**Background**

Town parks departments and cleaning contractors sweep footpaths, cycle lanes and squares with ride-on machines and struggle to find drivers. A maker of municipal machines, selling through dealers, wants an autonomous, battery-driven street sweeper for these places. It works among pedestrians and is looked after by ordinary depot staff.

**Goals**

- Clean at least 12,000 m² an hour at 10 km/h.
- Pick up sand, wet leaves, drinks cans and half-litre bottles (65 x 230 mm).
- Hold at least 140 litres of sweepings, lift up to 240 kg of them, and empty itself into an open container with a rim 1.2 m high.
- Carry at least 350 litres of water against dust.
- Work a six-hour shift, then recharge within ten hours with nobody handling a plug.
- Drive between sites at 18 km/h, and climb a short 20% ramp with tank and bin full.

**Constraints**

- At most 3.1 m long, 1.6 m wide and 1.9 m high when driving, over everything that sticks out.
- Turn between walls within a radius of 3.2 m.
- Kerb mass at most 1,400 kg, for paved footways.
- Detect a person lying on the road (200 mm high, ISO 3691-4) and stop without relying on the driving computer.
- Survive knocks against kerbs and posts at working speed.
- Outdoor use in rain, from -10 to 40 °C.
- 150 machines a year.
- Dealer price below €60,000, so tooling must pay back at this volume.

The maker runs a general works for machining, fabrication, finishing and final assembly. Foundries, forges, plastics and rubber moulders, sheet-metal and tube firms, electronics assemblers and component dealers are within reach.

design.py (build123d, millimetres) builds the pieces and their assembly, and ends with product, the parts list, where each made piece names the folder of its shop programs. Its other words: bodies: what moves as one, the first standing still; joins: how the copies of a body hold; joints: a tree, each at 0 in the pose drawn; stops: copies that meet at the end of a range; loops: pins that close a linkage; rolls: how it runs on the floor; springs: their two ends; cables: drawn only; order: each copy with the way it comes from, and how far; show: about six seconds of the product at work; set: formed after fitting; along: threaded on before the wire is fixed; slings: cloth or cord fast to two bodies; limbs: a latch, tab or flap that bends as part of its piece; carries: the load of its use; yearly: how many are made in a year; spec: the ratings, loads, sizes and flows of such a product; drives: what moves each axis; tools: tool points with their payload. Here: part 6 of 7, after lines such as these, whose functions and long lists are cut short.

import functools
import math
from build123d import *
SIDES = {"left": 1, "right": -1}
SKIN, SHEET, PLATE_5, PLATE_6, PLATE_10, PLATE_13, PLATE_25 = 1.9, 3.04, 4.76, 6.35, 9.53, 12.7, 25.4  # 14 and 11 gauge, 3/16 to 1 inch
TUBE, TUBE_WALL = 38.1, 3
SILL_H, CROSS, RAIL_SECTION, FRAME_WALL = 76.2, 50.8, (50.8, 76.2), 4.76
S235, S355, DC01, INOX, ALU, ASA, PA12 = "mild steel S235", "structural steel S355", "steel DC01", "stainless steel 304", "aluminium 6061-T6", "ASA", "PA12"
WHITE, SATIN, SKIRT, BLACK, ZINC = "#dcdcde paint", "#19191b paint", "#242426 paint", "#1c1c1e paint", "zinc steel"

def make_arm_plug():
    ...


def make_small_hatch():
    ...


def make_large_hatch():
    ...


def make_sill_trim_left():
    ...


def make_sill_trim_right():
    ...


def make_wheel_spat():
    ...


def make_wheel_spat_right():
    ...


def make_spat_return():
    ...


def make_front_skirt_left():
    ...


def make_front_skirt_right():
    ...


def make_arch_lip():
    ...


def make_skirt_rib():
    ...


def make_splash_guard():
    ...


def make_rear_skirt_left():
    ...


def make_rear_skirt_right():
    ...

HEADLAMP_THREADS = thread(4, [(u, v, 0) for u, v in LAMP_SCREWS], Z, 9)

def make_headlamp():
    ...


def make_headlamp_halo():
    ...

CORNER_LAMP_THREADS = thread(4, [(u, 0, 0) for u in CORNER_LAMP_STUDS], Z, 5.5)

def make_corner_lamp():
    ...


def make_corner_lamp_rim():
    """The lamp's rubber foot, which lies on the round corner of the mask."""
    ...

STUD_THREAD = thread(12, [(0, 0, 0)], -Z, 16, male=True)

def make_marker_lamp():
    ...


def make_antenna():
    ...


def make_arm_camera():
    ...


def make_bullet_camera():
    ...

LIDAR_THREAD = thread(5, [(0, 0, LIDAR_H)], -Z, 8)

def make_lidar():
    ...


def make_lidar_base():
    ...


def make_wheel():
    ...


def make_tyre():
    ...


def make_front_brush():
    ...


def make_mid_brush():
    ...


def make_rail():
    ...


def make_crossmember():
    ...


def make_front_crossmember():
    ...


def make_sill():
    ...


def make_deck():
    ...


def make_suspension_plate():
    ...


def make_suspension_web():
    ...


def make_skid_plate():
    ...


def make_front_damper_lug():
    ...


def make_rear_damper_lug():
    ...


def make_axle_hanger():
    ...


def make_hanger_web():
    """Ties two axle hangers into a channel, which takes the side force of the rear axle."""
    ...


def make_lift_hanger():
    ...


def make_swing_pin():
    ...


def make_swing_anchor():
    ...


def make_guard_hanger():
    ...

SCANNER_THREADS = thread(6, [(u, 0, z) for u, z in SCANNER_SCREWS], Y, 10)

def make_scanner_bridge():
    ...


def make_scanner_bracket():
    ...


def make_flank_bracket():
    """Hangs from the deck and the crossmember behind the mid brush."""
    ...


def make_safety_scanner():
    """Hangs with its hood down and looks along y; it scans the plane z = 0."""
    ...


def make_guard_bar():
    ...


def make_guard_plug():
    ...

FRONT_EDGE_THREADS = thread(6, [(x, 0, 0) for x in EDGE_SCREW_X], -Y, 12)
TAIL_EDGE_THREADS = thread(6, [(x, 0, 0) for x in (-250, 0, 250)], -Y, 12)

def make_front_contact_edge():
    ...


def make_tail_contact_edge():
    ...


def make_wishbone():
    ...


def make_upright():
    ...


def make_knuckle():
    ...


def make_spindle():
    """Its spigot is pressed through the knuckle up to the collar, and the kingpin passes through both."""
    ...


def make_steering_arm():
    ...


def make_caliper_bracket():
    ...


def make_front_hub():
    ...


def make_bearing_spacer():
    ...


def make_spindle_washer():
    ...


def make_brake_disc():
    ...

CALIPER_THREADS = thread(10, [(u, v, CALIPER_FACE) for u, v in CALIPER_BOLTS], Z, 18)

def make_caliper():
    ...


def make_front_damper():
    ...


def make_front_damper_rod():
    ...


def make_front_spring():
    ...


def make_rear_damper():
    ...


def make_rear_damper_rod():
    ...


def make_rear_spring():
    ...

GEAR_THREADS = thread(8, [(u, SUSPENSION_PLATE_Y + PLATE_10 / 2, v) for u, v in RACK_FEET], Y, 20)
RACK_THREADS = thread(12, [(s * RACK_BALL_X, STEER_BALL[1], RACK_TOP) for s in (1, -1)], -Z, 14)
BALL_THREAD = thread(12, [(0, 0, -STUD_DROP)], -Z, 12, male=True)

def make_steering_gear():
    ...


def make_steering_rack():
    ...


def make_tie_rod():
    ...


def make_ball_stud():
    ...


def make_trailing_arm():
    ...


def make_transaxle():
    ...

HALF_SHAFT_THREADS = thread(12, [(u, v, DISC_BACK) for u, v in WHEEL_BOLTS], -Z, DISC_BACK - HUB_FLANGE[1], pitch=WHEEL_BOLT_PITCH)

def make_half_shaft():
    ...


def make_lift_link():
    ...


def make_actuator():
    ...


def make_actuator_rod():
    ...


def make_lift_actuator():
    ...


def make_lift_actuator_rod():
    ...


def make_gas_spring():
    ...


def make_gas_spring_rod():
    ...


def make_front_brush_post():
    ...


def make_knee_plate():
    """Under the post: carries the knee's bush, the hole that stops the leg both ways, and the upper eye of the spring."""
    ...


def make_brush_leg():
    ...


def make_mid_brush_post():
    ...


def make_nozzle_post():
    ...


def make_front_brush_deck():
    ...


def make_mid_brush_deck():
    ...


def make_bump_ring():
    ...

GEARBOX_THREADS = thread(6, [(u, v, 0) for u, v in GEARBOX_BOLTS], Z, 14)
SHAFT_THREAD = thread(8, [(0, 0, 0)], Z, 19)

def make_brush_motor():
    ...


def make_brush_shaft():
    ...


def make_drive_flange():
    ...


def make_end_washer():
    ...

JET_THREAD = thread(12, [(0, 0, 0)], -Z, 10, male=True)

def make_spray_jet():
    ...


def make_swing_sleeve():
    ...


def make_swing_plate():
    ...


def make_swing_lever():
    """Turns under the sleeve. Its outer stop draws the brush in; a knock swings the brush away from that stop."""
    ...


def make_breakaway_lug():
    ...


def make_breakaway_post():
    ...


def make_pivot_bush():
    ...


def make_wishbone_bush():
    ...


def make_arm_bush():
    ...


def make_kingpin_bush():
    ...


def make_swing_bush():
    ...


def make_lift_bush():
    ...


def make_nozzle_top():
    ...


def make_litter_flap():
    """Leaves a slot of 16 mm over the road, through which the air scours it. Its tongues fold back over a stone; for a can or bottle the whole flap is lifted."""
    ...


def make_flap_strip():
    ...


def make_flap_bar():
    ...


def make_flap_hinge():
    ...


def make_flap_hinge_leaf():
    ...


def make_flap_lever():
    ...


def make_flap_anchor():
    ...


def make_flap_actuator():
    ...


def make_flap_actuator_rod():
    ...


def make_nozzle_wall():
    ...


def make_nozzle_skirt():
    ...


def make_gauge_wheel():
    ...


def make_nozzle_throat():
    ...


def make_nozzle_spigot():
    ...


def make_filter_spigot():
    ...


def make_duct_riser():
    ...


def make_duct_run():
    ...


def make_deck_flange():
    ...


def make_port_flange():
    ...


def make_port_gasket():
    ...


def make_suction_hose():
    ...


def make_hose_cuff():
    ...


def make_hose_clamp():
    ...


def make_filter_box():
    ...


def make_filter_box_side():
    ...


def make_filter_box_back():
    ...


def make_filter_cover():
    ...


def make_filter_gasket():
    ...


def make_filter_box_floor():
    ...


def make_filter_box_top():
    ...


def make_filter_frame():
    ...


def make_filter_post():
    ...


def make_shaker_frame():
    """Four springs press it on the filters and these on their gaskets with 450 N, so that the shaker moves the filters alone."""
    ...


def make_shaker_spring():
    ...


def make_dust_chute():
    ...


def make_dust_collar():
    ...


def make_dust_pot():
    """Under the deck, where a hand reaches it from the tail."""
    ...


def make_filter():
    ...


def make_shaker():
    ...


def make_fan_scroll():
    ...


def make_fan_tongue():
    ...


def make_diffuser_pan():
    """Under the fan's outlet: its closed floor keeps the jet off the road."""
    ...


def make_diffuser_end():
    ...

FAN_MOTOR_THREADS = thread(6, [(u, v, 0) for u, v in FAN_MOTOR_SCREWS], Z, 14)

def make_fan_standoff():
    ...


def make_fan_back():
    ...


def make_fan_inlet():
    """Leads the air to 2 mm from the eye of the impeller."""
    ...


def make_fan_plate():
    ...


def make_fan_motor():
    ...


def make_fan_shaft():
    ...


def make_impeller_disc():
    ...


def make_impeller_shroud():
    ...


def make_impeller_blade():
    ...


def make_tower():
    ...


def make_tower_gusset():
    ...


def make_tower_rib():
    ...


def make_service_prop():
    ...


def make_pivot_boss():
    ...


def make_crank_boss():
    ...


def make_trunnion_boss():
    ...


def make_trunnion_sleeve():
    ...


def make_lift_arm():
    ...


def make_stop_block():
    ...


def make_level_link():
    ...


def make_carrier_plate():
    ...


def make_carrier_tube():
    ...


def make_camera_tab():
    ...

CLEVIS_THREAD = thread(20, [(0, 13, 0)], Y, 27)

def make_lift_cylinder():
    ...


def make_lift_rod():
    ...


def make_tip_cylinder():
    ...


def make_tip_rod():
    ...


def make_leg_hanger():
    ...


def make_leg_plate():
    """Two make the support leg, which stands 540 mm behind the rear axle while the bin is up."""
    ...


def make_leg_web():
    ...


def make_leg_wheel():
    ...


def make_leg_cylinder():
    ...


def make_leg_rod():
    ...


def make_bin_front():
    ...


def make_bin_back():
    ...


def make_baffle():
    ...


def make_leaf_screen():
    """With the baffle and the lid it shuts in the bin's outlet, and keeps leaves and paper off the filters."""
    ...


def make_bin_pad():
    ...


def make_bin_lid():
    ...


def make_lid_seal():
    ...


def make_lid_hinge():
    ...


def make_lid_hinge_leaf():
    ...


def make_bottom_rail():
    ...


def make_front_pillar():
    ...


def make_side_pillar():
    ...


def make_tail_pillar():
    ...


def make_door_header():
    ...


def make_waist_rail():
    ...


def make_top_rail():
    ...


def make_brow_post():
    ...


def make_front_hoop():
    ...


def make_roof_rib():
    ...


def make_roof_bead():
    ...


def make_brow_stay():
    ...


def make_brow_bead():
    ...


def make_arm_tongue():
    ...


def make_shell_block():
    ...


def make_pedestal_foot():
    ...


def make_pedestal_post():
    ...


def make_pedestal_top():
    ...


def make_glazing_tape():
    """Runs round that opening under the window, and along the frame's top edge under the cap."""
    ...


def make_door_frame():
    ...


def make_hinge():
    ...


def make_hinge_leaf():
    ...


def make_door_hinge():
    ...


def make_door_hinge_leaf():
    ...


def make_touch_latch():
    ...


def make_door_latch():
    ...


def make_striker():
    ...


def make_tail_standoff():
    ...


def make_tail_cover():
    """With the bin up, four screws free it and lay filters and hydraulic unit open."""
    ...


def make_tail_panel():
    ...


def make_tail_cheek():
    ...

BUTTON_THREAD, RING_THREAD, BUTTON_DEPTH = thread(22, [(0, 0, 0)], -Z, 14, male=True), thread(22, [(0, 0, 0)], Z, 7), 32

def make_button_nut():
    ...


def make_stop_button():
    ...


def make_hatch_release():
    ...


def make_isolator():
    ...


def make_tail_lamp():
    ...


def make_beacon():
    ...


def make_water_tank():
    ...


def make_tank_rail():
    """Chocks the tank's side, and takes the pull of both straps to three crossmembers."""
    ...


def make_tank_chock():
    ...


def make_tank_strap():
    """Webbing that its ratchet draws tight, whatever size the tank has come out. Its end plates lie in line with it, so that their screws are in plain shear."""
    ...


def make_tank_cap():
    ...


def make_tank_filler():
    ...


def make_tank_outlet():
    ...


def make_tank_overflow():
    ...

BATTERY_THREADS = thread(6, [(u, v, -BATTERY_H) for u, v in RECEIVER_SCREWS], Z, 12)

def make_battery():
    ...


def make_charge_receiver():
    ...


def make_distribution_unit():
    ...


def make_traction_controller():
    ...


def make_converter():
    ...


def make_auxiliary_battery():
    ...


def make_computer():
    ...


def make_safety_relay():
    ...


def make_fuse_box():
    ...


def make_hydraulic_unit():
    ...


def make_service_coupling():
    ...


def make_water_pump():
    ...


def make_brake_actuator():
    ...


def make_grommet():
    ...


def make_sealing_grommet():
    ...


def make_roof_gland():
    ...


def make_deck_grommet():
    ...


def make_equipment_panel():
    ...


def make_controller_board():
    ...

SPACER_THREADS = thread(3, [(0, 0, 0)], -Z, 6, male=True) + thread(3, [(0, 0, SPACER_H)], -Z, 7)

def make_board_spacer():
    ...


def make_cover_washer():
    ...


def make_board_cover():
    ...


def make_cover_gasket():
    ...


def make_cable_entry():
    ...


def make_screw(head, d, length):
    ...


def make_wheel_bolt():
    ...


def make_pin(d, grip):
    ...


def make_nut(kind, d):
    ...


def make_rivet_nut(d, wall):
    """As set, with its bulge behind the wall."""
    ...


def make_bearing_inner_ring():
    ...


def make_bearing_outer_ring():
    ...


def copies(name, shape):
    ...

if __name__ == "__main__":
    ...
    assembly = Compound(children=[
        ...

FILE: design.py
        *copies("Small hatch", make_small_hatch()),  # Small hatch
        *copies("Large hatch", make_large_hatch()),  # Large hatch
        *copies("Sill trim left", make_sill_trim_left()),  # Sill trim left
        *copies("Sill trim right", make_sill_trim_right()),  # Sill trim right
        *copies("Wheel spat", make_wheel_spat()),  # Wheel spat
        *copies("Wheel spat right", make_wheel_spat_right()),  # Wheel spat right
        *copies("Spat return", make_spat_return()),  # Spat return
        *copies("Front skirt left", make_front_skirt_left()),  # Front skirt left
        *copies("Front skirt right", make_front_skirt_right()),  # Front skirt right
        *copies("Arch lip", make_arch_lip()),  # Arch lip
        *copies("Skirt rib", make_skirt_rib()),  # Skirt rib
        *copies("Splash guard", make_splash_guard()),  # Splash guard
        *copies("Rear skirt left", make_rear_skirt_left()),  # Rear skirt left
        *copies("Rear skirt right", make_rear_skirt_right()),  # Rear skirt right
        *copies("Headlamp", make_headlamp()),  # Headlamp
        *copies("Headlamp halo", make_headlamp_halo()),  # Headlamp halo
        *copies("Corner lamp", make_corner_lamp()),  # Corner lamp
        *copies("Corner lamp rim", make_corner_lamp_rim()),  # Corner lamp rim
        *copies("Marker lamp", make_marker_lamp()),  # Marker lamp
        *copies("Antenna", make_antenna()),  # Antenna
        *copies("Arm camera", make_arm_camera()),  # Arm camera
        *copies("Arm plug", make_arm_plug()),  # Arm plug
        *copies("Bullet camera", make_bullet_camera()),  # Bullet camera
        *copies("Lidar", make_lidar()),  # Lidar
        *copies("Lidar base", make_lidar_base()),  # Lidar base
        *copies("Wheel", make_wheel()),  # Wheel
        *copies("Tyre", make_tyre()),  # Tyre
        *copies("Front brush", make_front_brush()),  # Front brush
        *copies("Mid brush", make_mid_brush()),  # Mid brush
        *copies("Rail", make_rail()),  # Rail
        *copies("Crossmember", make_crossmember()),  # Crossmember
        *copies("Front crossmember", make_front_crossmember()),  # Front crossmember
        *copies("Sill", make_sill()),  # Sill
        *copies("Deck", make_deck()),  # Deck
        *copies("Suspension plate", make_suspension_plate()),  # Suspension plate
        *copies("Suspension web", make_suspension_web()),  # Suspension web
        *copies("Skid plate", make_skid_plate()),  # Skid plate
        *copies("Front damper lug", make_front_damper_lug()),  # Front damper lug
        *copies("Rear damper lug", make_rear_damper_lug()),  # Rear damper lug
        *copies("Axle hanger", make_axle_hanger()),  # Axle hanger
        *copies("Hanger web", make_hanger_web()),  # Hanger web
        *copies("Lift hanger", make_lift_hanger()),  # Lift hanger
        *copies("Swing pin", make_swing_pin()),  # Swing pin
        *copies("Swing anchor", make_swing_anchor()),  # Swing anchor
        *copies("Guard hanger", make_guard_hanger()),  # Guard hanger
        *copies("Scanner bridge", make_scanner_bridge()),  # Scanner bridge
        *copies("Scanner bracket", make_scanner_bracket()),  # Scanner bracket
        *copies("Flank bracket", make_flank_bracket()),  # Flank bracket
        *copies("Safety scanner", make_safety_scanner()),  # Safety scanner
        *copies("Guard bar", make_guard_bar()),  # Guard bar
        *copies("Guard plug", make_guard_plug()),  # Guard plug
        *copies("Front contact edge", make_front_contact_edge()),  # Front contact edge
        *copies("Tail contact edge", make_tail_contact_edge()),  # Tail contact edge
        *copies("Wishbone", make_wishbone()),  # Wishbone
        *copies("Upright", make_upright()),  # Upright
        *copies("Knuckle", make_knuckle()),  # Knuckle
        *copies("Spindle", make_spindle()),  # Spindle
        *copies("Steering arm", make_steering_arm()),  # Steering arm
        *copies("Caliper bracket", make_caliper_bracket()),  # Caliper bracket
        *copies("Front hub", make_front_hub()),  # Front hub
        *copies("Bearing spacer", make_bearing_spacer()),  # Bearing spacer
        *copies("Spindle washer", make_spindle_washer()),  # Spindle washer
        *copies("Brake disc", make_brake_disc()),  # Brake disc
        *copies("Caliper", make_caliper()),  # Caliper
        *copies("Front damper", make_front_damper()),  # Front damper
        *copies("Front damper rod", make_front_damper_rod()),  # Front damper rod
        *copies("Front spring", make_front_spring()),  # Front spring
        *copies("Rear damper", make_rear_damper()),  # Rear damper
        *copies("Rear damper rod", make_rear_damper_rod()),  # Rear damper rod
        *copies("Rear spring", make_rear_spring()),  # Rear spring
        *copies("Steering gear", make_steering_gear()),  # Steering gear
        *copies("Steering rack", make_steering_rack()),  # Steering rack
        *copies("Tie rod", make_tie_rod()),  # Tie rod
        *copies("Ball stud", make_ball_stud()),  # Ball stud
        *copies("Trailing arm", make_trailing_arm()),  # Trailing arm
        *copies("Transaxle", make_transaxle()),  # Transaxle
        *copies("Half shaft", make_half_shaft()),  # Half shaft
        *copies("Lift link", make_lift_link()),  # Lift link
        *copies("Actuator", make_actuator()),  # Actuator
        *copies("Actuator rod", make_actuator_rod()),  # Actuator rod
        *copies("Lift actuator", make_lift_actuator()),  # Lift actuator
        *copies("Lift actuator rod", make_lift_actuator_rod()),  # Lift actuator rod
        *copies("Relief spring", make_gas_spring()),  # Relief spring
        *copies("Relief spring rod", make_gas_spring_rod()),  # Relief spring rod
        *copies("Mid relief spring", make_gas_spring()),  # Mid relief spring
        *copies("Mid relief spring rod", make_gas_spring_rod()),  # Mid relief spring rod
        *copies("Breakaway spring", make_gas_spring()),  # Breakaway spring
        *copies("Breakaway spring rod", make_gas_spring_rod()),  # Breakaway spring rod
        *copies("Knee spring", make_gas_spring()),  # Knee spring
        *copies("Knee spring rod", make_gas_spring_rod()),  # Knee spring rod
        *copies("Front brush post", make_front_brush_post()),  # Front brush post
        *copies("Knee plate", make_knee_plate()),  # Knee plate
        *copies("Brush leg", make_brush_leg()),  # Brush leg
        *copies("Mid brush post", make_mid_brush_post()),  # Mid brush post
        *copies("Nozzle post", make_nozzle_post()),  # Nozzle post
        *copies("Front brush deck", make_front_brush_deck()),  # Front brush deck
        *copies("Mid brush deck", make_mid_brush_deck()),  # Mid brush deck
        *copies("Bump ring", make_bump_ring()),  # Bump ring
        *copies("Brush motor", make_brush_motor()),  # Brush motor
        *copies("Brush shaft", make_brush_shaft()),  # Brush shaft
        *copies("Drive flange", make_drive_flange()),  # Drive flange
        *copies("End washer", make_end_washer()),  # End washer
        *copies("Spray jet", make_spray_jet()),  # Spray jet
        *copies("Swing sleeve", make_swing_sleeve()),  # Swing sleeve
        *copies("Swing plate", make_swing_plate()),  # Swing plate
        *copies("Swing lever", make_swing_lever()),  # Swing lever
        *copies("Breakaway lug", make_breakaway_lug()),  # Breakaway lug
        *copies("Breakaway post", make_breakaway_post()),  # Breakaway post
        *copies("Kingpin bush", make_kingpin_bush()),  # Kingpin bush
        *copies("Swing bush", make_swing_bush()),  # Swing bush
        *copies("Lift bush", make_lift_bush()),  # Lift bush
        *copies("Pivot bush", make_pivot_bush()),  # Pivot bush
        *copies("Wishbone bush", make_wishbone_bush()),  # Wishbone bush
        *copies("Arm bush", make_arm_bush()),  # Arm bush
        *copies("Nozzle top", make_nozzle_top()),  # Nozzle top
        *copies("Nozzle wall", make_nozzle_wall()),  # Nozzle wall
        *copies("Nozzle skirt", make_nozzle_skirt()),  # Nozzle skirt
        *copies("Litter flap", make_litter_flap()),  # Litter flap
        *copies("Flap strip", make_flap_strip()),  # Flap strip
        *copies("Flap bar", make_flap_bar()),  # Flap bar
        *copies("Flap lever", make_flap_lever()),  # Flap lever
        *copies("Flap anchor", make_flap_anchor()),  # Flap anchor
        *copies("Flap hinge", make_flap_hinge()),  # Flap hinge
        *copies("Flap hinge leaf", make_flap_hinge_leaf()),  # Flap hinge leaf
        *copies("Flap actuator", make_flap_actuator()),  # Flap actuator
        *copies("Flap actuator rod", make_flap_actuator_rod()),  # Flap actuator rod
        *copies("Gauge wheel", make_gauge_wheel()),  # Gauge wheel
        *copies("Nozzle throat", make_nozzle_throat()),  # Nozzle throat
        *copies("Nozzle spigot", make_nozzle_spigot()),  # Nozzle spigot
        *copies("Filter spigot", make_filter_spigot()),  # Filter spigot
        *copies("Duct riser", make_duct_riser()),  # Duct riser
        *copies("Duct run", make_duct_run()),  # Duct run
        *copies("Deck flange", make_deck_flange()),  # Deck flange
        *copies("Port flange", make_port_flange()),  # Port flange
        *copies("Port gasket", make_port_gasket()),  # Port gasket
        *copies("Suction hose", make_suction_hose()),  # Suction hose
        *copies("Hose cuff", make_hose_cuff()),  # Hose cuff
        *copies("Hose clamp", make_hose_clamp()),  # Hose clamp
        *copies("Shaker spring", make_shaker_spring()),  # Shaker spring
        *copies("Filter box", make_filter_box()),  # Filter box
        *copies("Filter box side", make_filter_box_side()),  # Filter box side
        *copies("Filter box back", make_filter_box_back()),  # Filter box back
        *copies("Filter cover", make_filter_cover()),  # Filter cover
        *copies("Filter gasket", make_filter_gasket()),  # Filter gasket
        *copies("Filter box floor", make_filter_box_floor()),  # Filter box floor
        *copies("Filter box top", make_filter_box_top()),  # Filter box top
        *copies("Filter frame", make_filter_frame()),  # Filter frame
        *copies("Filter post", make_filter_post()),  # Filter post
        *copies("Shaker frame", make_shaker_frame()),  # Shaker frame
        *copies("Dust chute", make_dust_chute()),  # Dust chute
        *copies("Dust collar", make_dust_collar()),  # Dust collar
        *copies("Dust pot", make_dust_pot()),  # Dust pot
        *copies("Filter", make_filter()),  # Filter
        *copies("Shaker", make_shaker()),  # Shaker
        *copies("Fan scroll", make_fan_scroll()),  # Fan scroll
        *copies("Fan tongue", make_fan_tongue()),  # Fan tongue
        *copies("Diffuser pan", make_diffuser_pan()),  # Diffuser pan
        *copies("Diffuser end", make_diffuser_end()),  # Diffuser end
        *copies("Fan standoff", make_fan_standoff()),  # Fan standoff
        *copies("Fan back", make_fan_back()),  # Fan back
        *copies("Fan inlet", make_fan_inlet()),  # Fan inlet
        *copies("Fan plate", make_fan_plate()),  # Fan plate
        *copies("Fan motor", make_fan_motor()),  # Fan motor
        *copies("Fan shaft", make_fan_shaft()),  # Fan shaft
        *copies("Impeller disc", make_impeller_disc()),  # Impeller disc
        *copies("Impeller shroud", make_impeller_shroud()),  # Impeller shroud
        *copies("Impeller blade", make_impeller_blade()),  # Impeller blade
        *copies("Tower", make_tower()),  # Tower
        *copies("Tower gusset", make_tower_gusset()),  # Tower gusset
        *copies("Tower rib", make_tower_rib()),  # Tower rib
        *copies("Stop block", make_stop_block()),  # Stop block
        *copies("Service prop", make_service_prop()),  # Service prop
        *copies("Pivot boss", make_pivot_boss()),  # Pivot boss
        *copies("Crank boss", make_crank_boss()),  # Crank boss
        *copies("Trunnion boss", make_trunnion_boss()),  # Trunnion boss
        *copies("Trunnion sleeve", make_trunnion_sleeve()),  # Trunnion sleeve
        *copies("Lift arm", make_lift_arm()),  # Lift arm
        *copies("Level link", make_level_link()),  # Level link
        *copies("Carrier plate", make_carrier_plate()),  # Carrier plate
        *copies("Carrier tube", make_carrier_tube()),  # Carrier tube
        *copies("Camera tab", make_camera_tab()),  # Camera tab
        *copies("Lift cylinder", make_lift_cylinder()),  # Lift cylinder
        *copies("Lift rod", make_lift_rod()),  # Lift rod
        *copies("Tip cylinder", make_tip_cylinder()),  # Tip cylinder
        *copies("Tip rod", make_tip_rod()),  # Tip rod
        *copies("Leg hanger", make_leg_hanger()),  # Leg hanger
        *copies("Leg plate", make_leg_plate()),  # Leg plate
        *copies("Leg web", make_leg_web()),  # Leg web
        *copies("Leg wheel", make_leg_wheel()),  # Leg wheel
        *copies("Leg cylinder", make_leg_cylinder()),  # Leg cylinder
        *copies("Leg rod", make_leg_rod()),  # Leg rod
        *copies("Bin front", make_bin_front()),  # Bin front
        *copies("Bin back", make_bin_back()),  # Bin back
        *copies("Baffle", make_baffle()),  # Baffle
        *copies("Leaf screen", make_leaf_screen()),  # Leaf screen
        *copies("Bin pad", make_bin_pad()),  # Bin pad
        *copies("Bin lid", make_bin_lid()),  # Bin lid
        *copies("Lid seal", make_lid_seal()),  # Lid seal
        *copies("Lid hinge", make_lid_hinge()),  # Lid hinge
        *copies("Lid hinge leaf", make_lid_hinge_leaf()),  # Lid hinge leaf
        *copies("Bottom rail", make_bottom_rail()),  # Bottom rail
        *copies("Front pillar", make_front_pillar()),  # Front pillar
        *copies("Side pillar", make_side_pillar()),  # Side pillar
        *copies("Tail pillar", make_tail_pillar()),  # Tail pillar
        *copies("Door header", make_door_header()),  # Door header
        *copies("Waist rail", make_waist_rail()),  # Waist rail
        *copies("Top rail", make_top_rail()),  # Top rail
        *copies("Brow post", make_brow_post()),  # Brow post
        *copies("Front hoop", make_front_hoop()),  # Front hoop
        *copies("Roof rib", make_roof_rib()),  # Roof rib
        *copies("Brow stay", make_brow_stay()),  # Brow stay
        *copies("Roof bead", make_roof_bead()),  # Roof bead
        *copies("Brow bead", make_brow_bead()),  # Brow bead
        *copies("Arm tongue", make_arm_tongue()),  # Arm tongue
        *copies("Shell block", make_shell_block()),  # Shell block
        *copies("Pedestal foot", make_pedestal_foot()),  # Pedestal foot
        *copies("Pedestal post", make_pedestal_post()),  # Pedestal post
        *copies("Pedestal top", make_pedestal_top()),  # Pedestal top
        *copies("Door frame", make_door_frame()),  # Door frame
        *copies("Glazing tape", make_glazing_tape()),  # Glazing tape
        *copies("Hinge", make_hinge()),  # Hinge
        *copies("Hinge leaf", make_hinge_leaf()),  # Hinge leaf
        *copies("Door hinge", make_door_hinge()),  # Door hinge
        *copies("Door hinge leaf", make_door_hinge_leaf()),  # Door hinge leaf
        *copies("Touch latch", make_touch_latch()),  # Touch latch
        *copies("Door latch", make_door_latch()),  # Door latch
        *copies("Striker", make_striker()),  # Striker
        *copies("Tail standoff", make_tail_standoff()),  # Tail standoff
        *copies("Tail cover", make_tail_cover()),  # Tail cover
        *copies("Tail panel", make_tail_panel()),  # Tail panel
        *copies("Tail cheek", make_tail_cheek()),  # Tail cheek
        *copies("Button nut", make_button_nut()),  # Button nut
        *copies("Stop button", make_stop_button()),  # Stop button
        *copies("Hatch release", make_hatch_release()),  # Hatch release
        *copies("Isolator", make_isolator()),  # Isolator
        *copies("Tail lamp", make_tail_lamp()),  # Tail lamp
        *copies("Beacon", make_beacon()),  # Beacon
        *copies("Water tank", make_water_tank()),  # Water tank
        *copies("Tank rail", make_tank_rail()),  # Tank rail
        *copies("Tank chock", make_tank_chock()),  # Tank chock
        *copies("Tank strap", make_tank_strap()),  # Tank strap
        *copies("Tank cap", make_tank_cap()),  # Tank cap
        *copies("Tank filler", make_tank_filler()),  # Tank filler
        *copies("Tank outlet", make_tank_outlet()),  # Tank outlet
        *copies("Tank overflow", make_tank_overflow()),  # Tank overflow
        *copies("Battery", make_battery()),  # Battery
        *copies("Charge receiver", make_charge_receiver()),  # Charge receiver
        *copies("Distribution unit", make_distribution_unit()),  # Distribution unit
        *copies("Traction controller", make_traction_controller()),  # Traction controller
        *copies("Converter", make_converter()),  # Converter
        *copies("Auxiliary battery", make_auxiliary_battery()),  # Auxiliary battery
        *copies("Computer", make_computer()),  # Computer
        *copies("Safety relay", make_safety_relay()),  # Safety relay
        *copies("Fuse box", make_fuse_box()),  # Fuse box
        *copies("Hydraulic unit", make_hydraulic_unit()),  # Hydraulic unit
        *copies("Service coupling", make_service_coupling()),  # Service coupling
        *copies("Water pump", make_water_pump()),  # Water pump
        *copies("Brake actuator", make_brake_actuator()),  # Brake actuator
        *copies("Grommet", make_grommet()),  # Grommet
        *copies("Sealing grommet", make_sealing_grommet()),  # Sealing grommet
        *copies("Roof gland", make_roof_gland()),  # Roof gland
        *copies("Deck grommet", make_deck_grommet()),  # Deck grommet
        *copies("Equipment panel", make_equipment_panel()),  # Equipment panel
        *copies("Controller board", make_controller_board()),  # Controller board
        *copies("Board spacer", make_board_spacer()),  # Board spacer
        *copies("Cover washer", make_cover_washer()),  # Cover washer
        *copies("Board cover", make_board_cover()),  # Board cover
        *copies("Cover gasket", make_cover_gasket()),  # Cover gasket
        *copies("Cable entry", make_cable_entry()),  # Cable entry
        *copies("Bearing inner ring", make_bearing_inner_ring()),  # Bearing inner ring
        *copies("Bearing outer ring", make_bearing_outer_ring()),  # Bearing outer ring
        *copies("Button screw M3x10", make_screw("button", 3, 10)),  # Button screw M3x10
        *copies("Button screw M4x10", make_screw("button", 4, 10)),  # Button screw M4x10
        *copies("Button screw M4x8", make_screw("button", 4, 8)),  # Button screw M4x8
        *copies("Button screw M6x12", make_screw("button", 6, 12)),  # Button screw M6x12
        *copies("Button screw M6x16", make_screw("button", 6, 16)),  # Button screw M6x16
        *copies("Cap screw M10x16", make_screw("cap", 10, 16)),  # Cap screw M10x16
        *copies("Cap screw M10x25", make_screw("cap", 10, 25)),  # Cap screw M10x25
        *copies("Cap screw M12x30", make_screw("cap", 12, 30)),  # Cap screw M12x30
        *copies("Cap screw M12x45", make_screw("cap", 12, 45)),  # Cap screw M12x45
        *copies("Cap screw M3x6", make_screw("cap", 3, 6)),  # Cap screw M3x6
        *copies("Cap screw M5x12", make_screw("cap", 5, 12)),  # Cap screw M5x12
        *copies("Cap screw M6x10", make_screw("cap", 6, 10)),  # Cap screw M6x10
        *copies("Cap screw M6x12", make_screw("cap", 6, 12)),  # Cap screw M6x12
        *copies("Cap screw M6x16", make_screw("cap", 6, 16)),  # Cap screw M6x16
        *copies("Cap screw M6x25", make_screw("cap", 6, 25)),  # Cap screw M6x25
        *copies("Cap screw M6x35", make_screw("cap", 6, 35)),  # Cap screw M6x35
        *copies("Cap screw M6x8", make_screw("cap", 6, 8)),  # Cap screw M6x8
        *copies("Cap screw M8x12", make_screw("cap", 8, 12)),  # Cap screw M8x12
        *copies("Cap screw M8x20", make_screw("cap", 8, 20)),  # Cap screw M8x20
        *copies("Cap screw M8x25", make_screw("cap", 8, 25)),  # Cap screw M8x25
        *copies("Lock nut M10", make_nut("lock", 10)),  # Lock nut M10
        *copies("Lock nut M12", make_nut("lock", 12)),  # Lock nut M12
        *copies("Lock nut M20", make_nut("lock", 20)),  # Lock nut M20
        *copies("Lock nut M6", make_nut("lock", 6)),  # Lock nut M6
        *copies("Pin 12x10", make_pin(12, 10)),  # Pin 12x10
        *copies("Pin 12x20", make_pin(12, 20)),  # Pin 12x20
        *copies("Pin 12x30", make_pin(12, 30)),  # Pin 12x30
        *copies("Pin 12x35", make_pin(12, 35)),  # Pin 12x35
        *copies("Pin 12x50", make_pin(12, 50)),  # Pin 12x50
        *copies("Pin 12x55", make_pin(12, 55)),  # Pin 12x55
        *copies("Pin 12x70", make_pin(12, 70)),  # Pin 12x70
        *copies("Pin 16x120", make_pin(16, 120)),  # Pin 16x120
        *copies("Pin 16x130", make_pin(16, 130)),  # Pin 16x130
        *copies("Pin 16x170", make_pin(16, 170)),  # Pin 16x170
        *copies("Pin 16x50", make_pin(16, 50)),  # Pin 16x50
        *copies("Pin 25x40", make_pin(25, 40)),  # Pin 25x40
        *copies("Pin 25x50", make_pin(25, 50)),  # Pin 25x50
        *copies("Pin 8x10", make_pin(8, 10)),  # Pin 8x10
        *copies("Pin 8x25", make_pin(8, 25)),  # Pin 8x25
        *copies("Rivet nut M10x5", make_rivet_nut(10, FRAME_WALL)),  # Rivet nut M10x5
        *copies("Rivet nut M6x2", make_rivet_nut(6, SKIN)),  # Rivet nut M6x2
        *copies("Rivet nut M6x3", make_rivet_nut(6, TUBE_WALL)),  # Rivet nut M6x3
        *copies("Rivet nut M6x5", make_rivet_nut(6, FRAME_WALL)),  # Rivet nut M6x5
        *copies("Rivet nut M8x5", make_rivet_nut(8, FRAME_WALL)),  # Rivet nut M8x5
        *copies("Thin nut M12", make_nut("thin", 12)),  # Thin nut M12
        *copies("Wheel bolt", make_wheel_bolt()),  # Wheel bolt
    ])

BRUSHES = [f"{hand} {end} brush" for hand in SIDES for end in ("front", "mid")]
product = {
    "name": "Autonomous street sweeper",
    "yearly": 150,
    "pieces": {
        "Nose": {"folder": "nose", "material": ASA, "finish": WHITE},
        "Lamp bezel": {"folder": "lamp_bezel", "material": PA12, "finish": SATIN},
        "Lamp strip": {"folder": "lamp_strip", "material": ASA, "finish": "black plastic"},
        "Mask": {"folder": "mask", "material": ASA, "finish": SATIN},
        "Brow": {"folder": "brow", "material": ASA, "finish": SATIN},
        "Sensor arm left": {"folder": "sensor_arm_left", "material": ASA, "finish": SATIN},
        "Sensor arm right": {"folder": "sensor_arm_right", "material": ASA, "finish": SATIN},
        "Roof": {"folder": "roof", "material": ASA, "finish": WHITE},
        "Fairing": {"folder": "fairing", "material": ASA, "finish": WHITE},
        "Lidar cap": {"folder": "lidar_cap", "material": PA12, "finish": WHITE},
        "Side panel": {"folder": "side_panel", "material": DC01, "finish": WHITE},
        "Side panel right": {"folder": "side_panel_right", "material": DC01, "finish": WHITE},
        "Door": {"folder": "door", "material": DC01, "finish": WHITE},
        "Door right": {"folder": "door_right", "material": DC01, "finish": WHITE},
        "Door window": {"folder": "door_window", "material": ASA, "finish": "#18181a plastic"},
        "Door cap": {"folder": "door_cap", "material": ASA, "finish": "#18181a plastic"},
        "Small hatch": {"folder": "small_hatch", "material": DC01, "finish": WHITE},
        "Large hatch": {"folder": "large_hatch", "material": DC01, "finish": WHITE},
        "Sill trim left": {"folder": "sill_trim_left", "material": DC01, "finish": WHITE},
        "Sill trim right": {"folder": "sill_trim_right", "material": DC01, "finish": WHITE},
        "Wheel spat": {"folder": "wheel_spat", "material": DC01, "finish": SKIRT},
        "Wheel spat right": {"folder": "wheel_spat_right", "material": DC01, "finish": SKIRT},
        "Spat return": {"folder": "spat_return", "material": DC01, "finish": SKIRT},
        "Front skirt left": {"folder": "front_skirt_left", "material": DC01, "finish": SKIRT},
        "Front skirt right": {"folder": "front_skirt_right", "material": DC01, "finish": SKIRT},
        "Arch lip": {"folder": "arch_lip", "material": DC01, "finish": SKIRT},
        "Skirt rib": {"folder": "skirt_rib", "material": DC01, "finish": SKIRT},
        "Splash guard": {"folder": "splash_guard", "material": DC01, "finish": SKIRT},
        "Rear skirt left": {"folder": "rear_skirt_left", "material": DC01, "finish": SKIRT},
        "Rear skirt right": {"folder": "rear_skirt_right", "material": DC01, "finish": SKIRT},
        "Headlamp": {"bought": "LED headlamp 102 mm, 24 V 18 W", "finish": "chrome", "grams": 420, "threads": HEADLAMP_THREADS},
        "Headlamp halo": {"bought": "LED headlamp 102 mm, 24 V 18 W", "finish": "white plastic", "grams": 30, "material": "PC"},
        "Corner lamp": {"bought": "amber LED turn lamp 222 x 24, 24 V 3 W", "finish": "#e8590c plastic", "grams": 70, "threads": CORNER_LAMP_THREADS, "material": "PC"},
        "Corner lamp rim": {"bought": "amber LED turn lamp 222 x 24, 24 V 3 W", "finish": "black rubber", "grams": 8, "material": "rubber"},
        "Marker lamp": {"bought": "amber LED side marker, self-adhesive, 24 V 1 W", "finish": "#f07010 plastic", "grams": 20, "material": "PC"},
        "Antenna": {"bought": "GNSS and 4G panel antenna, M12 stud", "finish": "#8e8e92 plastic", "grams": 260, "threads": STUD_THREAD},
        "Arm camera": {"bought": "fisheye camera 12 V 2 W, flange mount", "finish": "black plastic", "grams": 70},
        "Arm plug": {"bought": "rubber blanking plug for an 8 mm hole", "finish": "black rubber", "grams": 0.3, "material": "rubber"},
        "Bullet camera": {"bought": "camera 12 V 2 W, M12 barrel", "finish": "black plastic", "grams": 12, "threads": STUD_THREAD},
        "Lidar": {"bought": "16-line lidar 24 V 10 W", "finish": "#0c0c0e plastic", "grams": 600, "threads": LIDAR_THREAD},
        "Lidar base": {"bought": "16-line lidar 24 V 10 W", "finish": "aluminium", "grams": 230},
        "Wheel": {"bought": "alloy wheel 12 x 4.5, 4 x 100 with cone seats, with 10-ply industrial tyre 135/50 R12, for 800 kg at 25 km/h", "finish": "chrome", "grams": 4600, "material": "aluminium A356"},
        "Tyre": {"bought": "alloy wheel 12 x 4.5, 4 x 100 with cone seats, with 10-ply industrial tyre 135/50 R12, for 800 kg at 25 km/h", "finish": "#2a2a2c rubber", "grams": 5200, "material": "rubber"},
        "Front brush": {"bought": "disc brush 430 mm, nylon bristles on a polypropylene disc", "finish": "#232325 plastic", "grams": 2200, "material": "nylon bristles"},
        "Mid brush": {"bought": "disc brush 315 mm, nylon bristles on a polypropylene disc", "finish": "#232325 plastic", "grams": 1300, "material": "nylon bristles"},
        "Rail": {"folder": "rail", "material": S355, "finish": BLACK},
        "Crossmember": {"folder": "crossmember", "material": S355, "finish": BLACK},
        "Front crossmember": {"folder": "front_crossmember", "material": S355, "finish": BLACK},
        "Sill": {"folder": "sill", "material": S355, "finish": BLACK},
        "Deck": {"folder": "deck", "material": S235, "finish": BLACK},
        "Suspension plate": {"folder": "suspension_plate", "material": S355, "finish": BLACK},
        "Suspension web": {"folder": "suspension_web", "material": S355, "finish": BLACK},
        "Skid plate": {"folder": "skid_plate", "material": S355, "finish": BLACK},
        "Front damper lug": {"folder": "front_damper_lug", "material": S355, "finish": BLACK},
        "Rear damper lug": {"folder": "rear_damper_lug", "material": S355, "finish": BLACK},
        "Axle hanger": {"folder": "axle_hanger", "material": S355, "finish": BLACK},
        "Hanger web": {"folder": "hanger_web", "material": S355, "finish": BLACK},
        "Lift hanger": {"folder": "lift_hanger", "material": S355, "finish": BLACK},
        "Swing pin": {"folder": "swing_pin", "material": S355, "finish": "steel"},
        "Swing anchor": {"folder": "swing_anchor", "material": S235, "finish": BLACK},
        "Guard hanger": {"folder": "guard_hanger", "material": S355, "finish": BLACK},
        "Scanner bridge": {"folder": "scanner_bridge", "material": S355, "finish": BLACK},

        "Scanner bracket": {"folder": "scanner_bracket", "material": S355, "finish": BLACK},
        "Flank bracket": {"folder": "flank_bracket", "material": S355, "finish": BLACK},
        "Safety scanner": {"bought": "outdoor safety laser scanner 24 V 4 W, 275 degrees, with switched fields to 9 m and two safety outputs", "finish": "#18181a plastic", "grams": 670, "threads": SCANNER_THREADS},
        "Guard bar": {"folder": "guard_bar", "material": S235, "finish": BLACK},
        "Guard plug": {"bought": "ribbed plastic end plug for 50.8 x 25.4 x 3 tube", "finish": "black plastic", "grams": 9, "material": "HDPE"},
        "Front contact edge": {"bought": "safety contact edge 840 mm on an aluminium carrier", "finish": "#1a1a1a plastic", "grams": 700, "threads": FRONT_EDGE_THREADS},
        "Tail contact edge": {"bought": "safety bumper 660 mm on an aluminium carrier", "finish": "#1a1a1a plastic", "grams": 1100, "threads": TAIL_EDGE_THREADS},
        "Wishbone": {"folder": "wishbone", "material": S355, "finish": BLACK},
        "Upright": {"folder": "upright", "material": S355, "finish": BLACK},
        "Knuckle": {"folder": "knuckle", "material": S355, "finish": BLACK},
        "Spindle": {"folder": "spindle", "material": "alloy steel 42CrMo4", "finish": "steel"},
        "Steering arm": {"folder": "steering_arm", "material": S355, "finish": BLACK},
        "Caliper bracket": {"folder": "caliper_bracket", "material": S355, "finish": BLACK},
        "Front hub": {"folder": "front_hub", "material": "steel C45", "finish": ZINC},
        "Bearing spacer": {"folder": "bearing_spacer", "material": S235, "finish": ZINC},
        "Spindle washer": {"folder": "spindle_washer", "material": S235, "finish": ZINC},
        "Brake disc": {"folder": "brake_disc", "material": "stainless steel 420", "finish": "steel"},
        "Caliper": {"bought": "hydraulic disc brake caliper, 34 mm piston, with pads", "finish": "#3a3a3c paint", "grams": 1700, "threads": CALIPER_THREADS},
        "Front damper": {"bought": "coil-over damper 200 mm, 80 N/mm, preloaded to 2.1 kN at this length, with clevis ends and bump stops", "finish": BLACK, "grams": 900},
        "Front damper rod": {"bought": "coil-over damper 200 mm, 80 N/mm, preloaded to 2.1 kN at this length, with clevis ends and bump stops", "finish": "chrome", "grams": 350},
        "Front spring": {"bought": "coil-over damper 200 mm, 80 N/mm, preloaded to 2.1 kN at this length, with clevis ends and bump stops", "finish": "#b02a20 paint", "grams": 650, "material": "spring steel"},
        "Rear damper": {"bought": "coil-over damper 320 mm, 90 N/mm, preloaded to 2.9 kN at this length, with clevis ends and bump stops", "finish": BLACK, "grams": 1400},
        "Rear damper rod": {"bought": "coil-over damper 320 mm, 90 N/mm, preloaded to 2.9 kN at this length, with clevis ends and bump stops", "finish": "chrome", "grams": 350},
        "Rear spring": {"bought": "coil-over damper 320 mm, 90 N/mm, preloaded to 2.9 kN at this length, with clevis ends and bump stops", "finish": "#b02a20 paint", "grams": 1150, "material": "spring steel"},
        "Steering gear": {"bought": "electric steering rack, centre take-off, 48 V 400 W worm motor with angle sensor and CAN driver", "finish": "aluminium", "grams": 7800, "threads": GEAR_THREADS},
        "Steering rack": {"bought": "electric steering rack, centre take-off, 48 V 400 W worm motor with angle sensor and CAN driver", "finish": "steel", "grams": 900, "threads": RACK_THREADS},
        "Tie rod": {"bought": "tie rod 150 mm with two sealed M12 ball joints", "finish": "blackened steel", "grams": 260},
        "Ball stud": {"bought": "tie rod 150 mm with two sealed M12 ball joints", "finish": "steel", "grams": 45, "threads": BALL_THREAD},
        "Trailing arm": {"folder": "trailing_arm", "material": S355, "finish": BLACK},
        "Transaxle": {"bought": "transaxle with motor 48 V 5 kW, 16:1, differential, encoder and parking brake", "finish": "#55585c paint", "grams": 65000},
        "Half shaft": {"bought": "transaxle with motor 48 V 5 kW, 16:1, differential, encoder and parking brake", "finish": "steel", "grams": 2700, "threads": HALF_SHAFT_THREADS},
        "Lift link": {"folder": "lift_link", "material": S355, "finish": BLACK},
        "Actuator": {"bought": "linear actuator 24 V 1500 N, stroke 50, with CAN driver, limit switches and potentiometer", "finish": "#303032 paint", "grams": 850},
        "Actuator rod": {"bought": "linear actuator 24 V 1500 N, stroke 50, with CAN driver, limit switches and potentiometer", "finish": "stainless steel", "grams": 180},
        "Lift actuator": {"bought": "linear actuator 24 V 1500 N, stroke 60, with a 40 mm slot in its clevis, CAN driver, limit switches and potentiometer", "finish": "#303032 paint", "grams": 830},
        "Lift actuator rod": {"bought": "linear actuator 24 V 1500 N, stroke 60, with a 40 mm slot in its clevis, CAN driver, limit switches and potentiometer", "finish": "stainless steel", "grams": 220},
        "Relief spring": {"bought": "gas spring 8/18, 280 N, 227 long, stroke 45, with 12 mm eyes", "finish": BLACK, "grams": 130},
        "Relief spring rod": {"bought": "gas spring 8/18, 280 N, 227 long, stroke 45, with 12 mm eyes", "finish": "chrome", "grams": 65},
        "Mid relief spring": {"bought": "gas spring 8/18, 120 N, 227 long, stroke 45, with 12 mm eyes", "finish": BLACK, "grams": 130},
        "Mid relief spring rod": {"bought": "gas spring 8/18, 120 N, 227 long, stroke 45, with 12 mm eyes", "finish": "chrome", "grams": 65},
        "Breakaway spring": {"bought": "gas spring 8/18, 400 N, 227 long, stroke 45, with 12 mm eyes", "finish": BLACK, "grams": 130},
        "Breakaway spring rod": {"bought": "gas spring 8/18, 400 N, 227 long, stroke 45, with 12 mm eyes", "finish": "chrome", "grams": 65},
        "Knee spring": {"bought": "gas spring 8/18, 600 N, 227 long, stroke 45, with 12 mm eyes", "finish": BLACK, "grams": 130},
        "Knee spring rod": {"bought": "gas spring 8/18, 600 N, 227 long, stroke 45, with 12 mm eyes", "finish": "chrome", "grams": 65},
        "Front brush post": {"folder": "front_brush_post", "material": S355, "finish": BLACK},
        "Knee plate": {"folder": "knee_plate", "material": S355, "finish": BLACK},
        "Brush leg": {"folder": "brush_leg", "material": S355, "finish": BLACK},
        "Mid brush post": {"folder": "mid_brush_post", "material": S355, "finish": BLACK},
        "Nozzle post": {"folder": "nozzle_post", "material": INOX, "finish": BLACK},
        "Front brush deck": {"folder": "front_brush_deck", "material": S235, "finish": BLACK},
        "Mid brush deck": {"folder": "mid_brush_deck", "material": S235, "finish": BLACK},
        "Bump ring": {"folder": "bump_ring", "material": S235, "finish": BLACK},
        "Brush motor": {"bought": "brushless gear motor 48 V 100 W, 25:1, with Hall sensors, CAN driver and valve output", "finish": "#161618 paint", "grams": 3000, "threads": GEARBOX_THREADS},
        "Brush shaft": {"bought": "brushless gear motor 48 V 100 W, 25:1, with Hall sensors, CAN driver and valve output", "finish": "steel", "grams": 150, "threads": SHAFT_THREAD},
        "Drive flange": {"folder": "drive_flange", "material": "steel C45", "finish": BLACK},
        "End washer": {"folder": "end_washer", "material": S235, "finish": ZINC},
        "Spray jet": {"bought": "water jet with solenoid valve 24 V 5 W, M12", "finish": "black plastic", "grams": 180, "threads": JET_THREAD},
        "Swing sleeve": {"folder": "swing_sleeve", "material": S355, "finish": BLACK},
        "Swing plate": {"folder": "swing_plate", "material": S355, "finish": BLACK},
        "Swing lever": {"folder": "swing_lever", "material": S235, "finish": BLACK},
        "Breakaway lug": {"folder": "breakaway_lug", "material": S355, "finish": BLACK},
        "Breakaway post": {"folder": "breakaway_post", "material": S355, "finish": BLACK},
        "Kingpin bush": {"bought": "flanged bronze bush 16 x 20 x 20", "finish": "bronze", "grams": 25, "material": "phosphor bronze"},
        "Swing bush": {"bought": "flanged bronze bush 25 x 30 x 20", "finish": "bronze", "grams": 45, "material": "sintered bronze"},
        "Lift bush": {"bought": "flanged bronze bush 25 x 28 x 12", "finish": "bronze", "grams": 22, "material": "phosphor bronze"},
        "Pivot bush": {"bought": "PTFE-lined bronze bush 12 x 14 x 25", "finish": "bronze", "grams": 8, "material": "phosphor bronze"},
        "Wishbone bush": {"bought": "flanged PTFE-lined bronze bush 16 x 18 x 20", "finish": "bronze", "grams": 13, "material": "phosphor bronze"},
        "Arm bush": {"bought": "flanged polyurethane suspension bush 16 x 25 x 12, 95 Shore A", "finish": "#b02a20 plastic", "grams": 6, "material": "TPU"},
        "Nozzle top": {"folder": "nozzle_top", "material": INOX, "finish": BLACK},
        "Nozzle wall": {"folder": "nozzle_wall", "material": INOX, "finish": BLACK},
        "Nozzle skirt": {"bought": "clip-on rubber skirt profile 30 high, steel-cored, for a 3 mm edge", "finish": "black rubber", "grams": 450, "material": "rubber"},
        "Litter flap": {"folder": "litter_flap", "material": "rubber NR", "finish": "black rubber"},
        "Flap strip": {"folder": "flap_strip", "material": INOX, "finish": "stainless steel"},
        "Flap bar": {"folder": "flap_bar", "material": INOX, "finish": BLACK},
        "Flap lever": {"folder": "flap_lever", "material": INOX, "finish": BLACK},
        "Flap anchor": {"folder": "flap_anchor", "material": INOX, "finish": BLACK},
        "Flap hinge": {"bought": "weld-on stainless continuous hinge 40 x 2, pin 4, 586 long", "finish": "stainless steel", "grams": 300},
        "Flap hinge leaf": {"bought": "weld-on stainless continuous hinge 40 x 2, pin 4, 586 long", "finish": "stainless steel", "grams": 230},
        "Flap actuator": {"bought": "sealed linear actuator 24 V 200 N, 50 mm/s, stroke 50, with CAN driver and limit switches", "finish": "#303032 paint", "grams": 330},
        "Flap actuator rod": {"bought": "sealed linear actuator 24 V 200 N, 50 mm/s, stroke 50, with CAN driver and limit switches", "finish": "stainless steel", "grams": 80},
        "Gauge wheel": {"bought": "nylon wheel 80 x 20, hub 29, bore 12", "finish": "black plastic", "grams": 130, "material": "PA6"},
        "Nozzle throat": {"folder": "nozzle_throat", "material": INOX, "finish": BLACK},
        "Nozzle spigot": {"folder": "nozzle_spigot", "material": INOX, "finish": BLACK},
        "Filter spigot": {"folder": "filter_spigot", "material": INOX, "finish": "stainless steel"},
        "Duct riser": {"folder": "duct_riser", "material": INOX, "finish": "stainless steel"},
        "Duct run": {"folder": "duct_run", "material": INOX, "finish": "stainless steel"},
        "Deck flange": {"folder": "deck_flange", "material": INOX, "finish": "stainless steel"},
        "Port flange": {"folder": "port_flange", "material": INOX, "finish": "stainless steel"},
        "Port gasket": {"folder": "port_gasket", "material": "foam", "finish": "black foam"},
        "Suction hose": {"bought": "coated fabric hose with wire helix and cuffs, 152 mm bore", "finish": "#303234 rubber", "grams": 650, "material": "fabric"},
        "Hose cuff": {"bought": "coated fabric hose with wire helix and cuffs, 152 mm bore", "finish": "#303234 rubber", "grams": 70, "material": "TPU"},
        "Hose clamp": {"bought": "worm-drive hose clamp 150-170", "finish": "stainless steel", "grams": 60},
        "Shaker spring": {"bought": "stainless compression spring 1.8 x 12.3, free length 24, 16 N/mm, ground ends", "finish": "stainless steel", "grams": 5},
        "Filter box": {"folder": "filter_box", "material": S235, "finish": "#6f7276 paint"},
        "Filter box side": {"folder": "filter_box_side", "material": S235, "finish": "#6f7276 paint"},
        "Filter box back": {"folder": "filter_box_back", "material": S235, "finish": "#6f7276 paint"},
        "Filter cover": {"folder": "filter_cover", "material": INOX, "finish": "stainless steel"},
        "Filter gasket": {"folder": "filter_gasket", "material": "foam", "finish": "black foam"},
        "Filter box floor": {"folder": "filter_box_floor", "material": S235, "finish": "#6f7276 paint"},
        "Filter box top": {"folder": "filter_box_top", "material": S235, "finish": "#6f7276 paint"},
        "Filter frame": {"folder": "filter_frame", "material": S235, "finish": "#6f7276 paint"},
        "Filter post": {"folder": "filter_post", "material": S235, "finish": "#6f7276 paint"},
        "Shaker frame": {"folder": "shaker_frame", "material": S235, "finish": "#6f7276 paint"},
        "Dust chute": {"folder": "dust_chute", "material": S235, "finish": "#6f7276 paint"},
        "Dust collar": {"folder": "dust_collar", "material": S235, "finish": BLACK},
        "Dust pot": {"bought": "dust cup 1.5 L with quick-release clamp ring, for a 4 inch tube", "finish": "black plastic", "grams": 320},
        "Filter": {"bought": "deep-pleat polyester filter 240 x 245 x 190, 3.5 m2, water-repellent, with a soft gasket", "finish": "#d8d2b8 plastic", "grams": 2300},
        "Shaker": {"bought": "vibration motor 24 V 30 W", "finish": "#2458a0 paint", "grams": 1100},
        "Fan scroll": {"folder": "fan_scroll", "material": S235, "finish": "#6f7276 paint"},
        "Fan tongue": {"folder": "fan_tongue", "material": S235, "finish": "#6f7276 paint"},
        "Diffuser pan": {"folder": "diffuser_pan", "material": S235, "finish": BLACK},
        "Diffuser end": {"folder": "diffuser_end", "material": S235, "finish": BLACK},
        "Fan standoff": {"folder": "fan_standoff", "material": S235, "finish": "#6f7276 paint"},
        "Fan back": {"folder": "fan_back", "material": S235, "finish": "#6f7276 paint"},
        "Fan inlet": {"folder": "fan_inlet", "material": S235, "finish": "#6f7276 paint"},
        "Fan plate": {"folder": "fan_plate", "material": S235, "finish": "#6f7276 paint"},
        "Fan motor": {"bought": "brushless motor 48 V 2 kW, 6500 rpm, with CAN driver", "finish": "#2458a0 paint", "grams": 10500, "threads": FAN_MOTOR_THREADS},
        "Fan shaft": {"bought": "brushless motor 48 V 2 kW, 6500 rpm, with CAN driver", "finish": "steel", "grams": 140, "threads": SHAFT_THREAD},
        "Impeller disc": {"folder": "impeller_disc", "material": "aluminium 5052-H32", "finish": "aluminium"},
        "Impeller shroud": {"folder": "impeller_shroud", "material": "aluminium 5052-H32", "finish": "aluminium"},
        "Impeller blade": {"folder": "impeller_blade", "material": "aluminium 5052-H32", "finish": "aluminium"},
        "Tower": {"folder": "tower", "material": S355, "finish": BLACK},
        "Tower gusset": {"folder": "tower_gusset", "material": S355, "finish": BLACK},
        "Tower rib": {"folder": "tower_rib", "material": S355, "finish": BLACK},
        "Stop block": {"folder": "stop_block", "material": S355, "finish": BLACK},
        "Service prop": {"folder": "service_prop", "material": S235, "finish": "#d9a514 paint"},
        "Pivot boss": {"folder": "pivot_boss", "material": S355, "finish": BLACK},
        "Crank boss": {"folder": "crank_boss", "material": INOX, "finish": "stainless steel"},
        "Trunnion boss": {"folder": "trunnion_boss", "material": INOX, "finish": "stainless steel"},
        "Trunnion sleeve": {"folder": "trunnion_sleeve", "material": S355, "finish": BLACK},
        "Lift arm": {"folder": "lift_arm", "material": S355, "finish": BLACK},
        "Level link": {"folder": "level_link", "material": S355, "finish": BLACK},
        "Carrier plate": {"folder": "carrier_plate", "material": S355, "finish": BLACK},
        "Carrier tube": {"folder": "carrier_tube", "material": S355, "finish": BLACK},
        "Camera tab": {"folder": "camera_tab", "material": S355, "finish": BLACK},
        "Lift cylinder": {"bought": "hydraulic cylinder 40/25 x 280, 16 MPa, with load-holding valve and end switches", "finish": BLACK, "grams": 4600},
        "Lift rod": {"bought": "hydraulic cylinder 40/25 x 280, 16 MPa, with load-holding valve and end switches", "finish": "chrome", "grams": 2300, "threads": CLEVIS_THREAD},
        "Tip cylinder": {"bought": "hydraulic cylinder 40/18 x 210, 16 MPa, with load-holding valve and end switches", "finish": BLACK, "grams": 4200},
        "Tip rod": {"bought": "hydraulic cylinder 40/18 x 210, 16 MPa, with load-holding valve and end switches", "finish": "chrome", "grams": 1000},
        "Leg hanger": {"folder": "leg_hanger", "material": S355, "finish": BLACK},
        "Leg plate": {"folder": "leg_plate", "material": S355, "finish": BLACK},
        "Leg web": {"folder": "leg_web", "material": S355, "finish": BLACK},
        "Leg wheel": {"bought": "polyurethane wheel 100 x 32 on an iron centre, hub 35, bore 16, for 350 kg", "finish": "#2a2a2c plastic", "grams": 950},
        "Leg cylinder": {"bought": "hydraulic cylinder 32/18 x 50, 16 MPa, with base clevis, load-holding valve and end switches", "finish": BLACK, "grams": 1900},
        "Leg rod": {"bought": "hydraulic cylinder 32/18 x 50, 16 MPa, with base clevis, load-holding valve and end switches", "finish": "chrome", "grams": 600},
        "Bin front": {"folder": "bin_front", "material": INOX, "finish": WHITE},
        "Bin back": {"folder": "bin_back", "material": INOX, "finish": WHITE},
        "Baffle": {"folder": "baffle", "material": INOX, "finish": "stainless steel"},
        "Leaf screen": {"folder": "leaf_screen", "material": INOX, "finish": "stainless steel"},
        "Bin pad": {"folder": "bin_pad", "material": INOX, "finish": WHITE},
        "Bin lid": {"folder": "bin_lid", "material": INOX, "finish": WHITE},
        "Lid seal": {"folder": "lid_seal", "material": "foam", "finish": "black foam"},
        "Lid hinge": {"bought": "weld-on stainless hinge 500 mm with 105 degree stop", "finish": "stainless steel", "grams": 320},
        "Lid hinge leaf": {"bought": "weld-on stainless hinge 500 mm with 105 degree stop", "finish": "stainless steel", "grams": 220},
        "Bottom rail": {"folder": "bottom_rail", "material": S235, "finish": BLACK},
        "Front pillar": {"folder": "front_pillar", "material": S235, "finish": BLACK},
        "Side pillar": {"folder": "side_pillar", "material": S235, "finish": BLACK},
        "Tail pillar": {"folder": "tail_pillar", "material": S235, "finish": BLACK},
        "Door header": {"folder": "door_header", "material": S235, "finish": BLACK},
        "Waist rail": {"folder": "waist_rail", "material": S235, "finish": BLACK},
        "Top rail": {"folder": "top_rail", "material": S235, "finish": BLACK},
        "Brow post": {"folder": "brow_post", "material": S235, "finish": BLACK},
        "Front hoop": {"folder": "front_hoop", "material": S235, "finish": BLACK},
        "Roof rib": {"folder": "roof_rib", "material": S235, "finish": BLACK},
        "Brow stay": {"folder": "brow_stay", "material": S235, "finish": BLACK},
        "Roof bead": {"bought": "bead of elastic polyurethane adhesive sealant 12 x 4", "finish": "black rubber", "grams": 25, "material": "rubber"},
        "Brow bead": {"bought": "bead of elastic polyurethane adhesive sealant 6 x 4", "finish": "black rubber", "grams": 13, "material": "rubber"},
        "Arm tongue": {"folder": "arm_tongue", "material": S355, "finish": BLACK},
        "Shell block": {"folder": "shell_block", "material": ALU, "finish": "aluminium"},
        "Pedestal foot": {"folder": "pedestal_foot", "material": S235, "finish": BLACK},
        "Pedestal post": {"folder": "pedestal_post", "material": S235, "finish": BLACK},
        "Pedestal top": {"folder": "pedestal_top", "material": S235, "finish": BLACK},
        "Door frame": {"folder": "door_frame", "material": S235, "finish": BLACK},
        "Glazing tape": {"bought": "double-sided acrylic foam tape 1.1 mm, black, laid in strips", "finish": "black rubber", "grams": 14, "material": "foam"},
        "Hinge": {"bought": "concealed weld-on gooseneck torque hinge 80 mm, 2 N m, with 90 degree stop", "finish": ZINC, "grams": 70},
        "Hinge leaf": {"bought": "concealed weld-on gooseneck torque hinge 80 mm, 2 N m, with 90 degree stop", "finish": ZINC, "grams": 45},
        "Door hinge": {"bought": "concealed weld-on gooseneck torque hinge 80 mm, 12 N m, with 90 degree stop", "finish": ZINC, "grams": 70},
        "Door hinge leaf": {"bought": "concealed weld-on gooseneck torque hinge 80 mm, 12 N m, with 90 degree stop", "finish": ZINC, "grams": 45},
        "Touch latch": {"bought": "electric cabinet latch 24 V, holds 500 N, pushes out with 25 N over 15 mm, with a release lever for a Bowden cable and its strike, bonded", "finish": "black plastic", "grams": 30},
        "Door latch": {"bought": "electric rotary latch 24 V, holds 2 kN, pushes out with 60 N over 15 mm, with door switch and release cord", "finish": ZINC, "grams": 260},
        "Striker": {"bought": "weld-on striker loop 6 mm for a rotary latch", "finish": ZINC, "grams": 25},
        "Tail standoff": {"folder": "tail_standoff", "material": S235, "finish": BLACK},
        "Tail cover": {"folder": "tail_cover", "material": DC01, "finish": WHITE},
        "Tail panel": {"folder": "tail_panel", "material": DC01, "finish": WHITE},
        "Tail cheek": {"folder": "tail_cheek", "material": DC01, "finish": WHITE},
        "Button nut": {"bought": "ring nut M22 x 1.5", "finish": "black plastic", "grams": 3, "threads": RING_THREAD},
        "Stop button": {"bought": "emergency stop button 22 mm, IP67, two NC contacts", "finish": "#c81414 plastic", "grams": 45, "threads": BUTTON_THREAD},
        "Hatch release": {"bought": "key-locked pull knob for a Bowden cable, M12 stud", "finish": "black plastic", "grams": 60, "threads": STUD_THREAD},
        "Isolator": {"bought": "battery isolator 60 V 300 A, flange mount, IP67, with a handle that takes a padlock", "finish": "#c81414 plastic", "grams": 380},
        "Tail lamp": {"bought": "red LED tail lamp, M12 stud, 24 V 2 W", "finish": "#b01010 plastic", "grams": 50, "threads": STUD_THREAD, "material": "PC"},
        "Beacon": {"bought": "amber LED beacon with sounder 95 dB, M12 stud, 24 V 3 W", "finish": "#f07010 plastic", "grams": 70, "threads": STUD_THREAD, "material": "PC"},
        "Water tank": {"folder": "water_tank", "material": "HDPE", "finish": "#e6e6dc plastic"},
        "Tank rail": {"folder": "tank_rail", "material": S355, "finish": BLACK},
        "Tank chock": {"folder": "tank_chock", "material": S235, "finish": BLACK},
        "Tank strap": {"bought": "ratchet lashing strap 50 mm x 2.2 m, 10 kN, with flat end plates for M10", "finish": "#1c4fa0 plastic", "grams": 1100},
        "Tank cap": {"bought": "vented tank cap with level sensor, spin-weld neck 50 mm", "finish": "#1c4fa0 plastic", "grams": 160, "material": "HDPE"},
        "Tank filler": {"bought": "spin-weld garden hose coupling with check valve, for a 25 mm hole", "finish": "#1c4fa0 plastic", "grams": 40, "material": "HDPE"},
        "Tank outlet": {"bought": "spin-weld double hose nipple 13 mm, for a 25 mm hole", "finish": "#1c4fa0 plastic", "grams": 30, "material": "HDPE"},
        "Tank overflow": {"bought": "spin-weld hose elbow 20 mm, for a 25 mm hole", "finish": "#1c4fa0 plastic", "grams": 35, "material": "HDPE"},
        "Battery": {"bought": "LiFePO4 pack 51.2 V 280 Ah with battery manager on CAN, fuse, thermistors and 500 W heater, sealed steel case", "finish": "#2b2d30 paint", "grams": 128000, "threads": BATTERY_THREADS},
        "Charge receiver": {"bought": "wireless charging receiver 2 kW, 58 V, potted coil", "finish": "#3a3c40 plastic", "grams": 9000},
        "Distribution unit": {"bought": "sealed power distribution unit 48 V 250 A with main fuse, two contactors, branch fuses and CAN hub", "finish": "#c86a14 paint", "grams": 7500},
        "Traction controller": {"bought": "traction motor controller 48 V 350 A with CAN", "finish": "aluminium", "grams": 4200},
        "Converter": {"bought": "DC-DC converter 48 V to 24 V, 40 A", "finish": "aluminium", "grams": 1600},
        "Auxiliary battery": {"bought": "sealed lead battery 24 V 24 Ah with fuse, in its holder", "finish": "black plastic", "grams": 15500},
        "Computer": {"bought": "sealed driving computer 24 V 90 W with switch, modem and inertial unit", "finish": "#3c3e42 paint", "grams": 5200},
        "Safety relay": {"bought": "two-channel safety relay 24 V with eleven inputs and CAN, in a sealed case", "finish": "#e0b810 plastic", "grams": 600},
        "Fuse box": {"bought": "sealed fuse box 24 V 60 A, 25 ways, with CAN hub, actuator relay and seven switched outputs", "finish": "#202022 plastic", "grams": 1000},
        "Hydraulic unit": {"bought": "compact hydraulic power unit 48 V 0.8 kW, 12 MPa, 2.5 L/min, tank 1.5 L, with three solenoid valves, pressure sensor and CAN driver with eight switch inputs", "finish": "#3c3e42 paint", "grams": 17000},
        "Service coupling": {"bought": "hydraulic bulkhead quick coupling 25 MPa with check valve and cap, M12", "finish": ZINC, "grams": 80, "threads": STUD_THREAD},
        "Water pump": {"bought": "diaphragm pump 24 V 60 W, 6 L/min, with pressure switch, strainer and four outlets", "finish": "black plastic", "grams": 2100},
        "Brake actuator": {"bought": "electric brake actuator 24 V 250 W with tandem master cylinder and reservoir", "finish": "aluminium", "grams": 4300},
        "Grommet": {"bought": "nylon cable bush for a 12 mm hole", "finish": "black plastic", "grams": 1, "material": "PA6"},
        "Sealing grommet": {"bought": "rubber grommet for a 5 mm lead in a 12 mm hole", "finish": "black rubber", "grams": 1, "material": "rubber"},
        "Roof gland": {"bought": "rubber cable sleeve with a 20 mm collar, for a 25 mm hole", "finish": "black rubber", "grams": 8, "material": "rubber"},
        "Deck grommet": {"bought": "nylon cable bush for a 76 mm hole", "finish": "black plastic", "grams": 12, "material": "PA6"},
        "Equipment panel": {"folder": "equipment_panel", "material": S235, "finish": BLACK},
        "Controller board": {"folder": "controller_board", "material": "FR4", "finish": "green"},
        "Board spacer": {"bought": "hexagon spacer M3 x 10, male-female", "finish": "brass", "grams": 2, "threads": SPACER_THREADS},
        "Cover washer": {"bought": "large plain washer for M6, 6.4 x 18 x 1.6", "finish": ZINC, "grams": 3},
        "Board cover": {"folder": "board_cover", "material": PA12, "finish": "#77797c plastic"},
        "Cover gasket": {"folder": "cover_gasket", "material": "foam", "finish": "black foam"},
        "Cable entry": {"bought": "split cable-entry seal 116 x 24 for nine leads of 4 to 6 mm", "finish": "black rubber", "grams": 16, "material": "rubber"},
        "Bearing inner ring": {"bought": "sealed ball bearing 6205-2RS, 25 x 52 x 15", "finish": "steel", "grams": 45},
        "Bearing outer ring": {"bought": "sealed ball bearing 6205-2RS, 25 x 52 x 15", "finish": "steel", "grams": 85},
        "Button screw M3x10": {"bought": "ISO7380 M3x10"},
        "Button screw M4x10": {"bought": "ISO7380 M4x10"},
        "Button screw M4x8": {"bought": "ISO7380 M4x8"},
        "Button screw M6x12": {"bought": "ISO7380 M6x12"},
        "Button screw M6x16": {"bought": "ISO7380 M6x16"},
        "Cap screw M10x16": {"bought": "ISO4762 M10x16"},
        "Cap screw M10x25": {"bought": "ISO4762 M10x25"},
        "Cap screw M12x30": {"bought": "ISO4762 M12x30"},
        "Cap screw M12x45": {"bought": "ISO4762 M12x45"},
        "Cap screw M3x6": {"bought": "ISO4762 M3x6"},
        "Cap screw M5x12": {"bought": "ISO4762 M5x12"},
        "Cap screw M6x10": {"bought": "ISO4762 M6x10"},
        "Cap screw M6x12": {"bought": "ISO4762 M6x12"},
        "Cap screw M6x16": {"bought": "ISO4762 M6x16"},
        "Cap screw M6x25": {"bought": "ISO4762 M6x25"},
        "Cap screw M6x35": {"bought": "ISO4762 M6x35"},
        "Cap screw M6x8": {"bought": "ISO4762 M6x8"},
        "Cap screw M8x12": {"bought": "ISO4762 M8x12"},
        "Cap screw M8x20": {"bought": "ISO4762 M8x20"},
        "Cap screw M8x25": {"bought": "ISO4762 M8x25"},
        "Lock nut M10": {"bought": "ISO7040 M10"},
        "Lock nut M12": {"bought": "ISO7040 M12"},
        "Lock nut M20": {"bought": "ISO7040 M20"},
        "Lock nut M6": {"bought": "ISO7040 M6"},
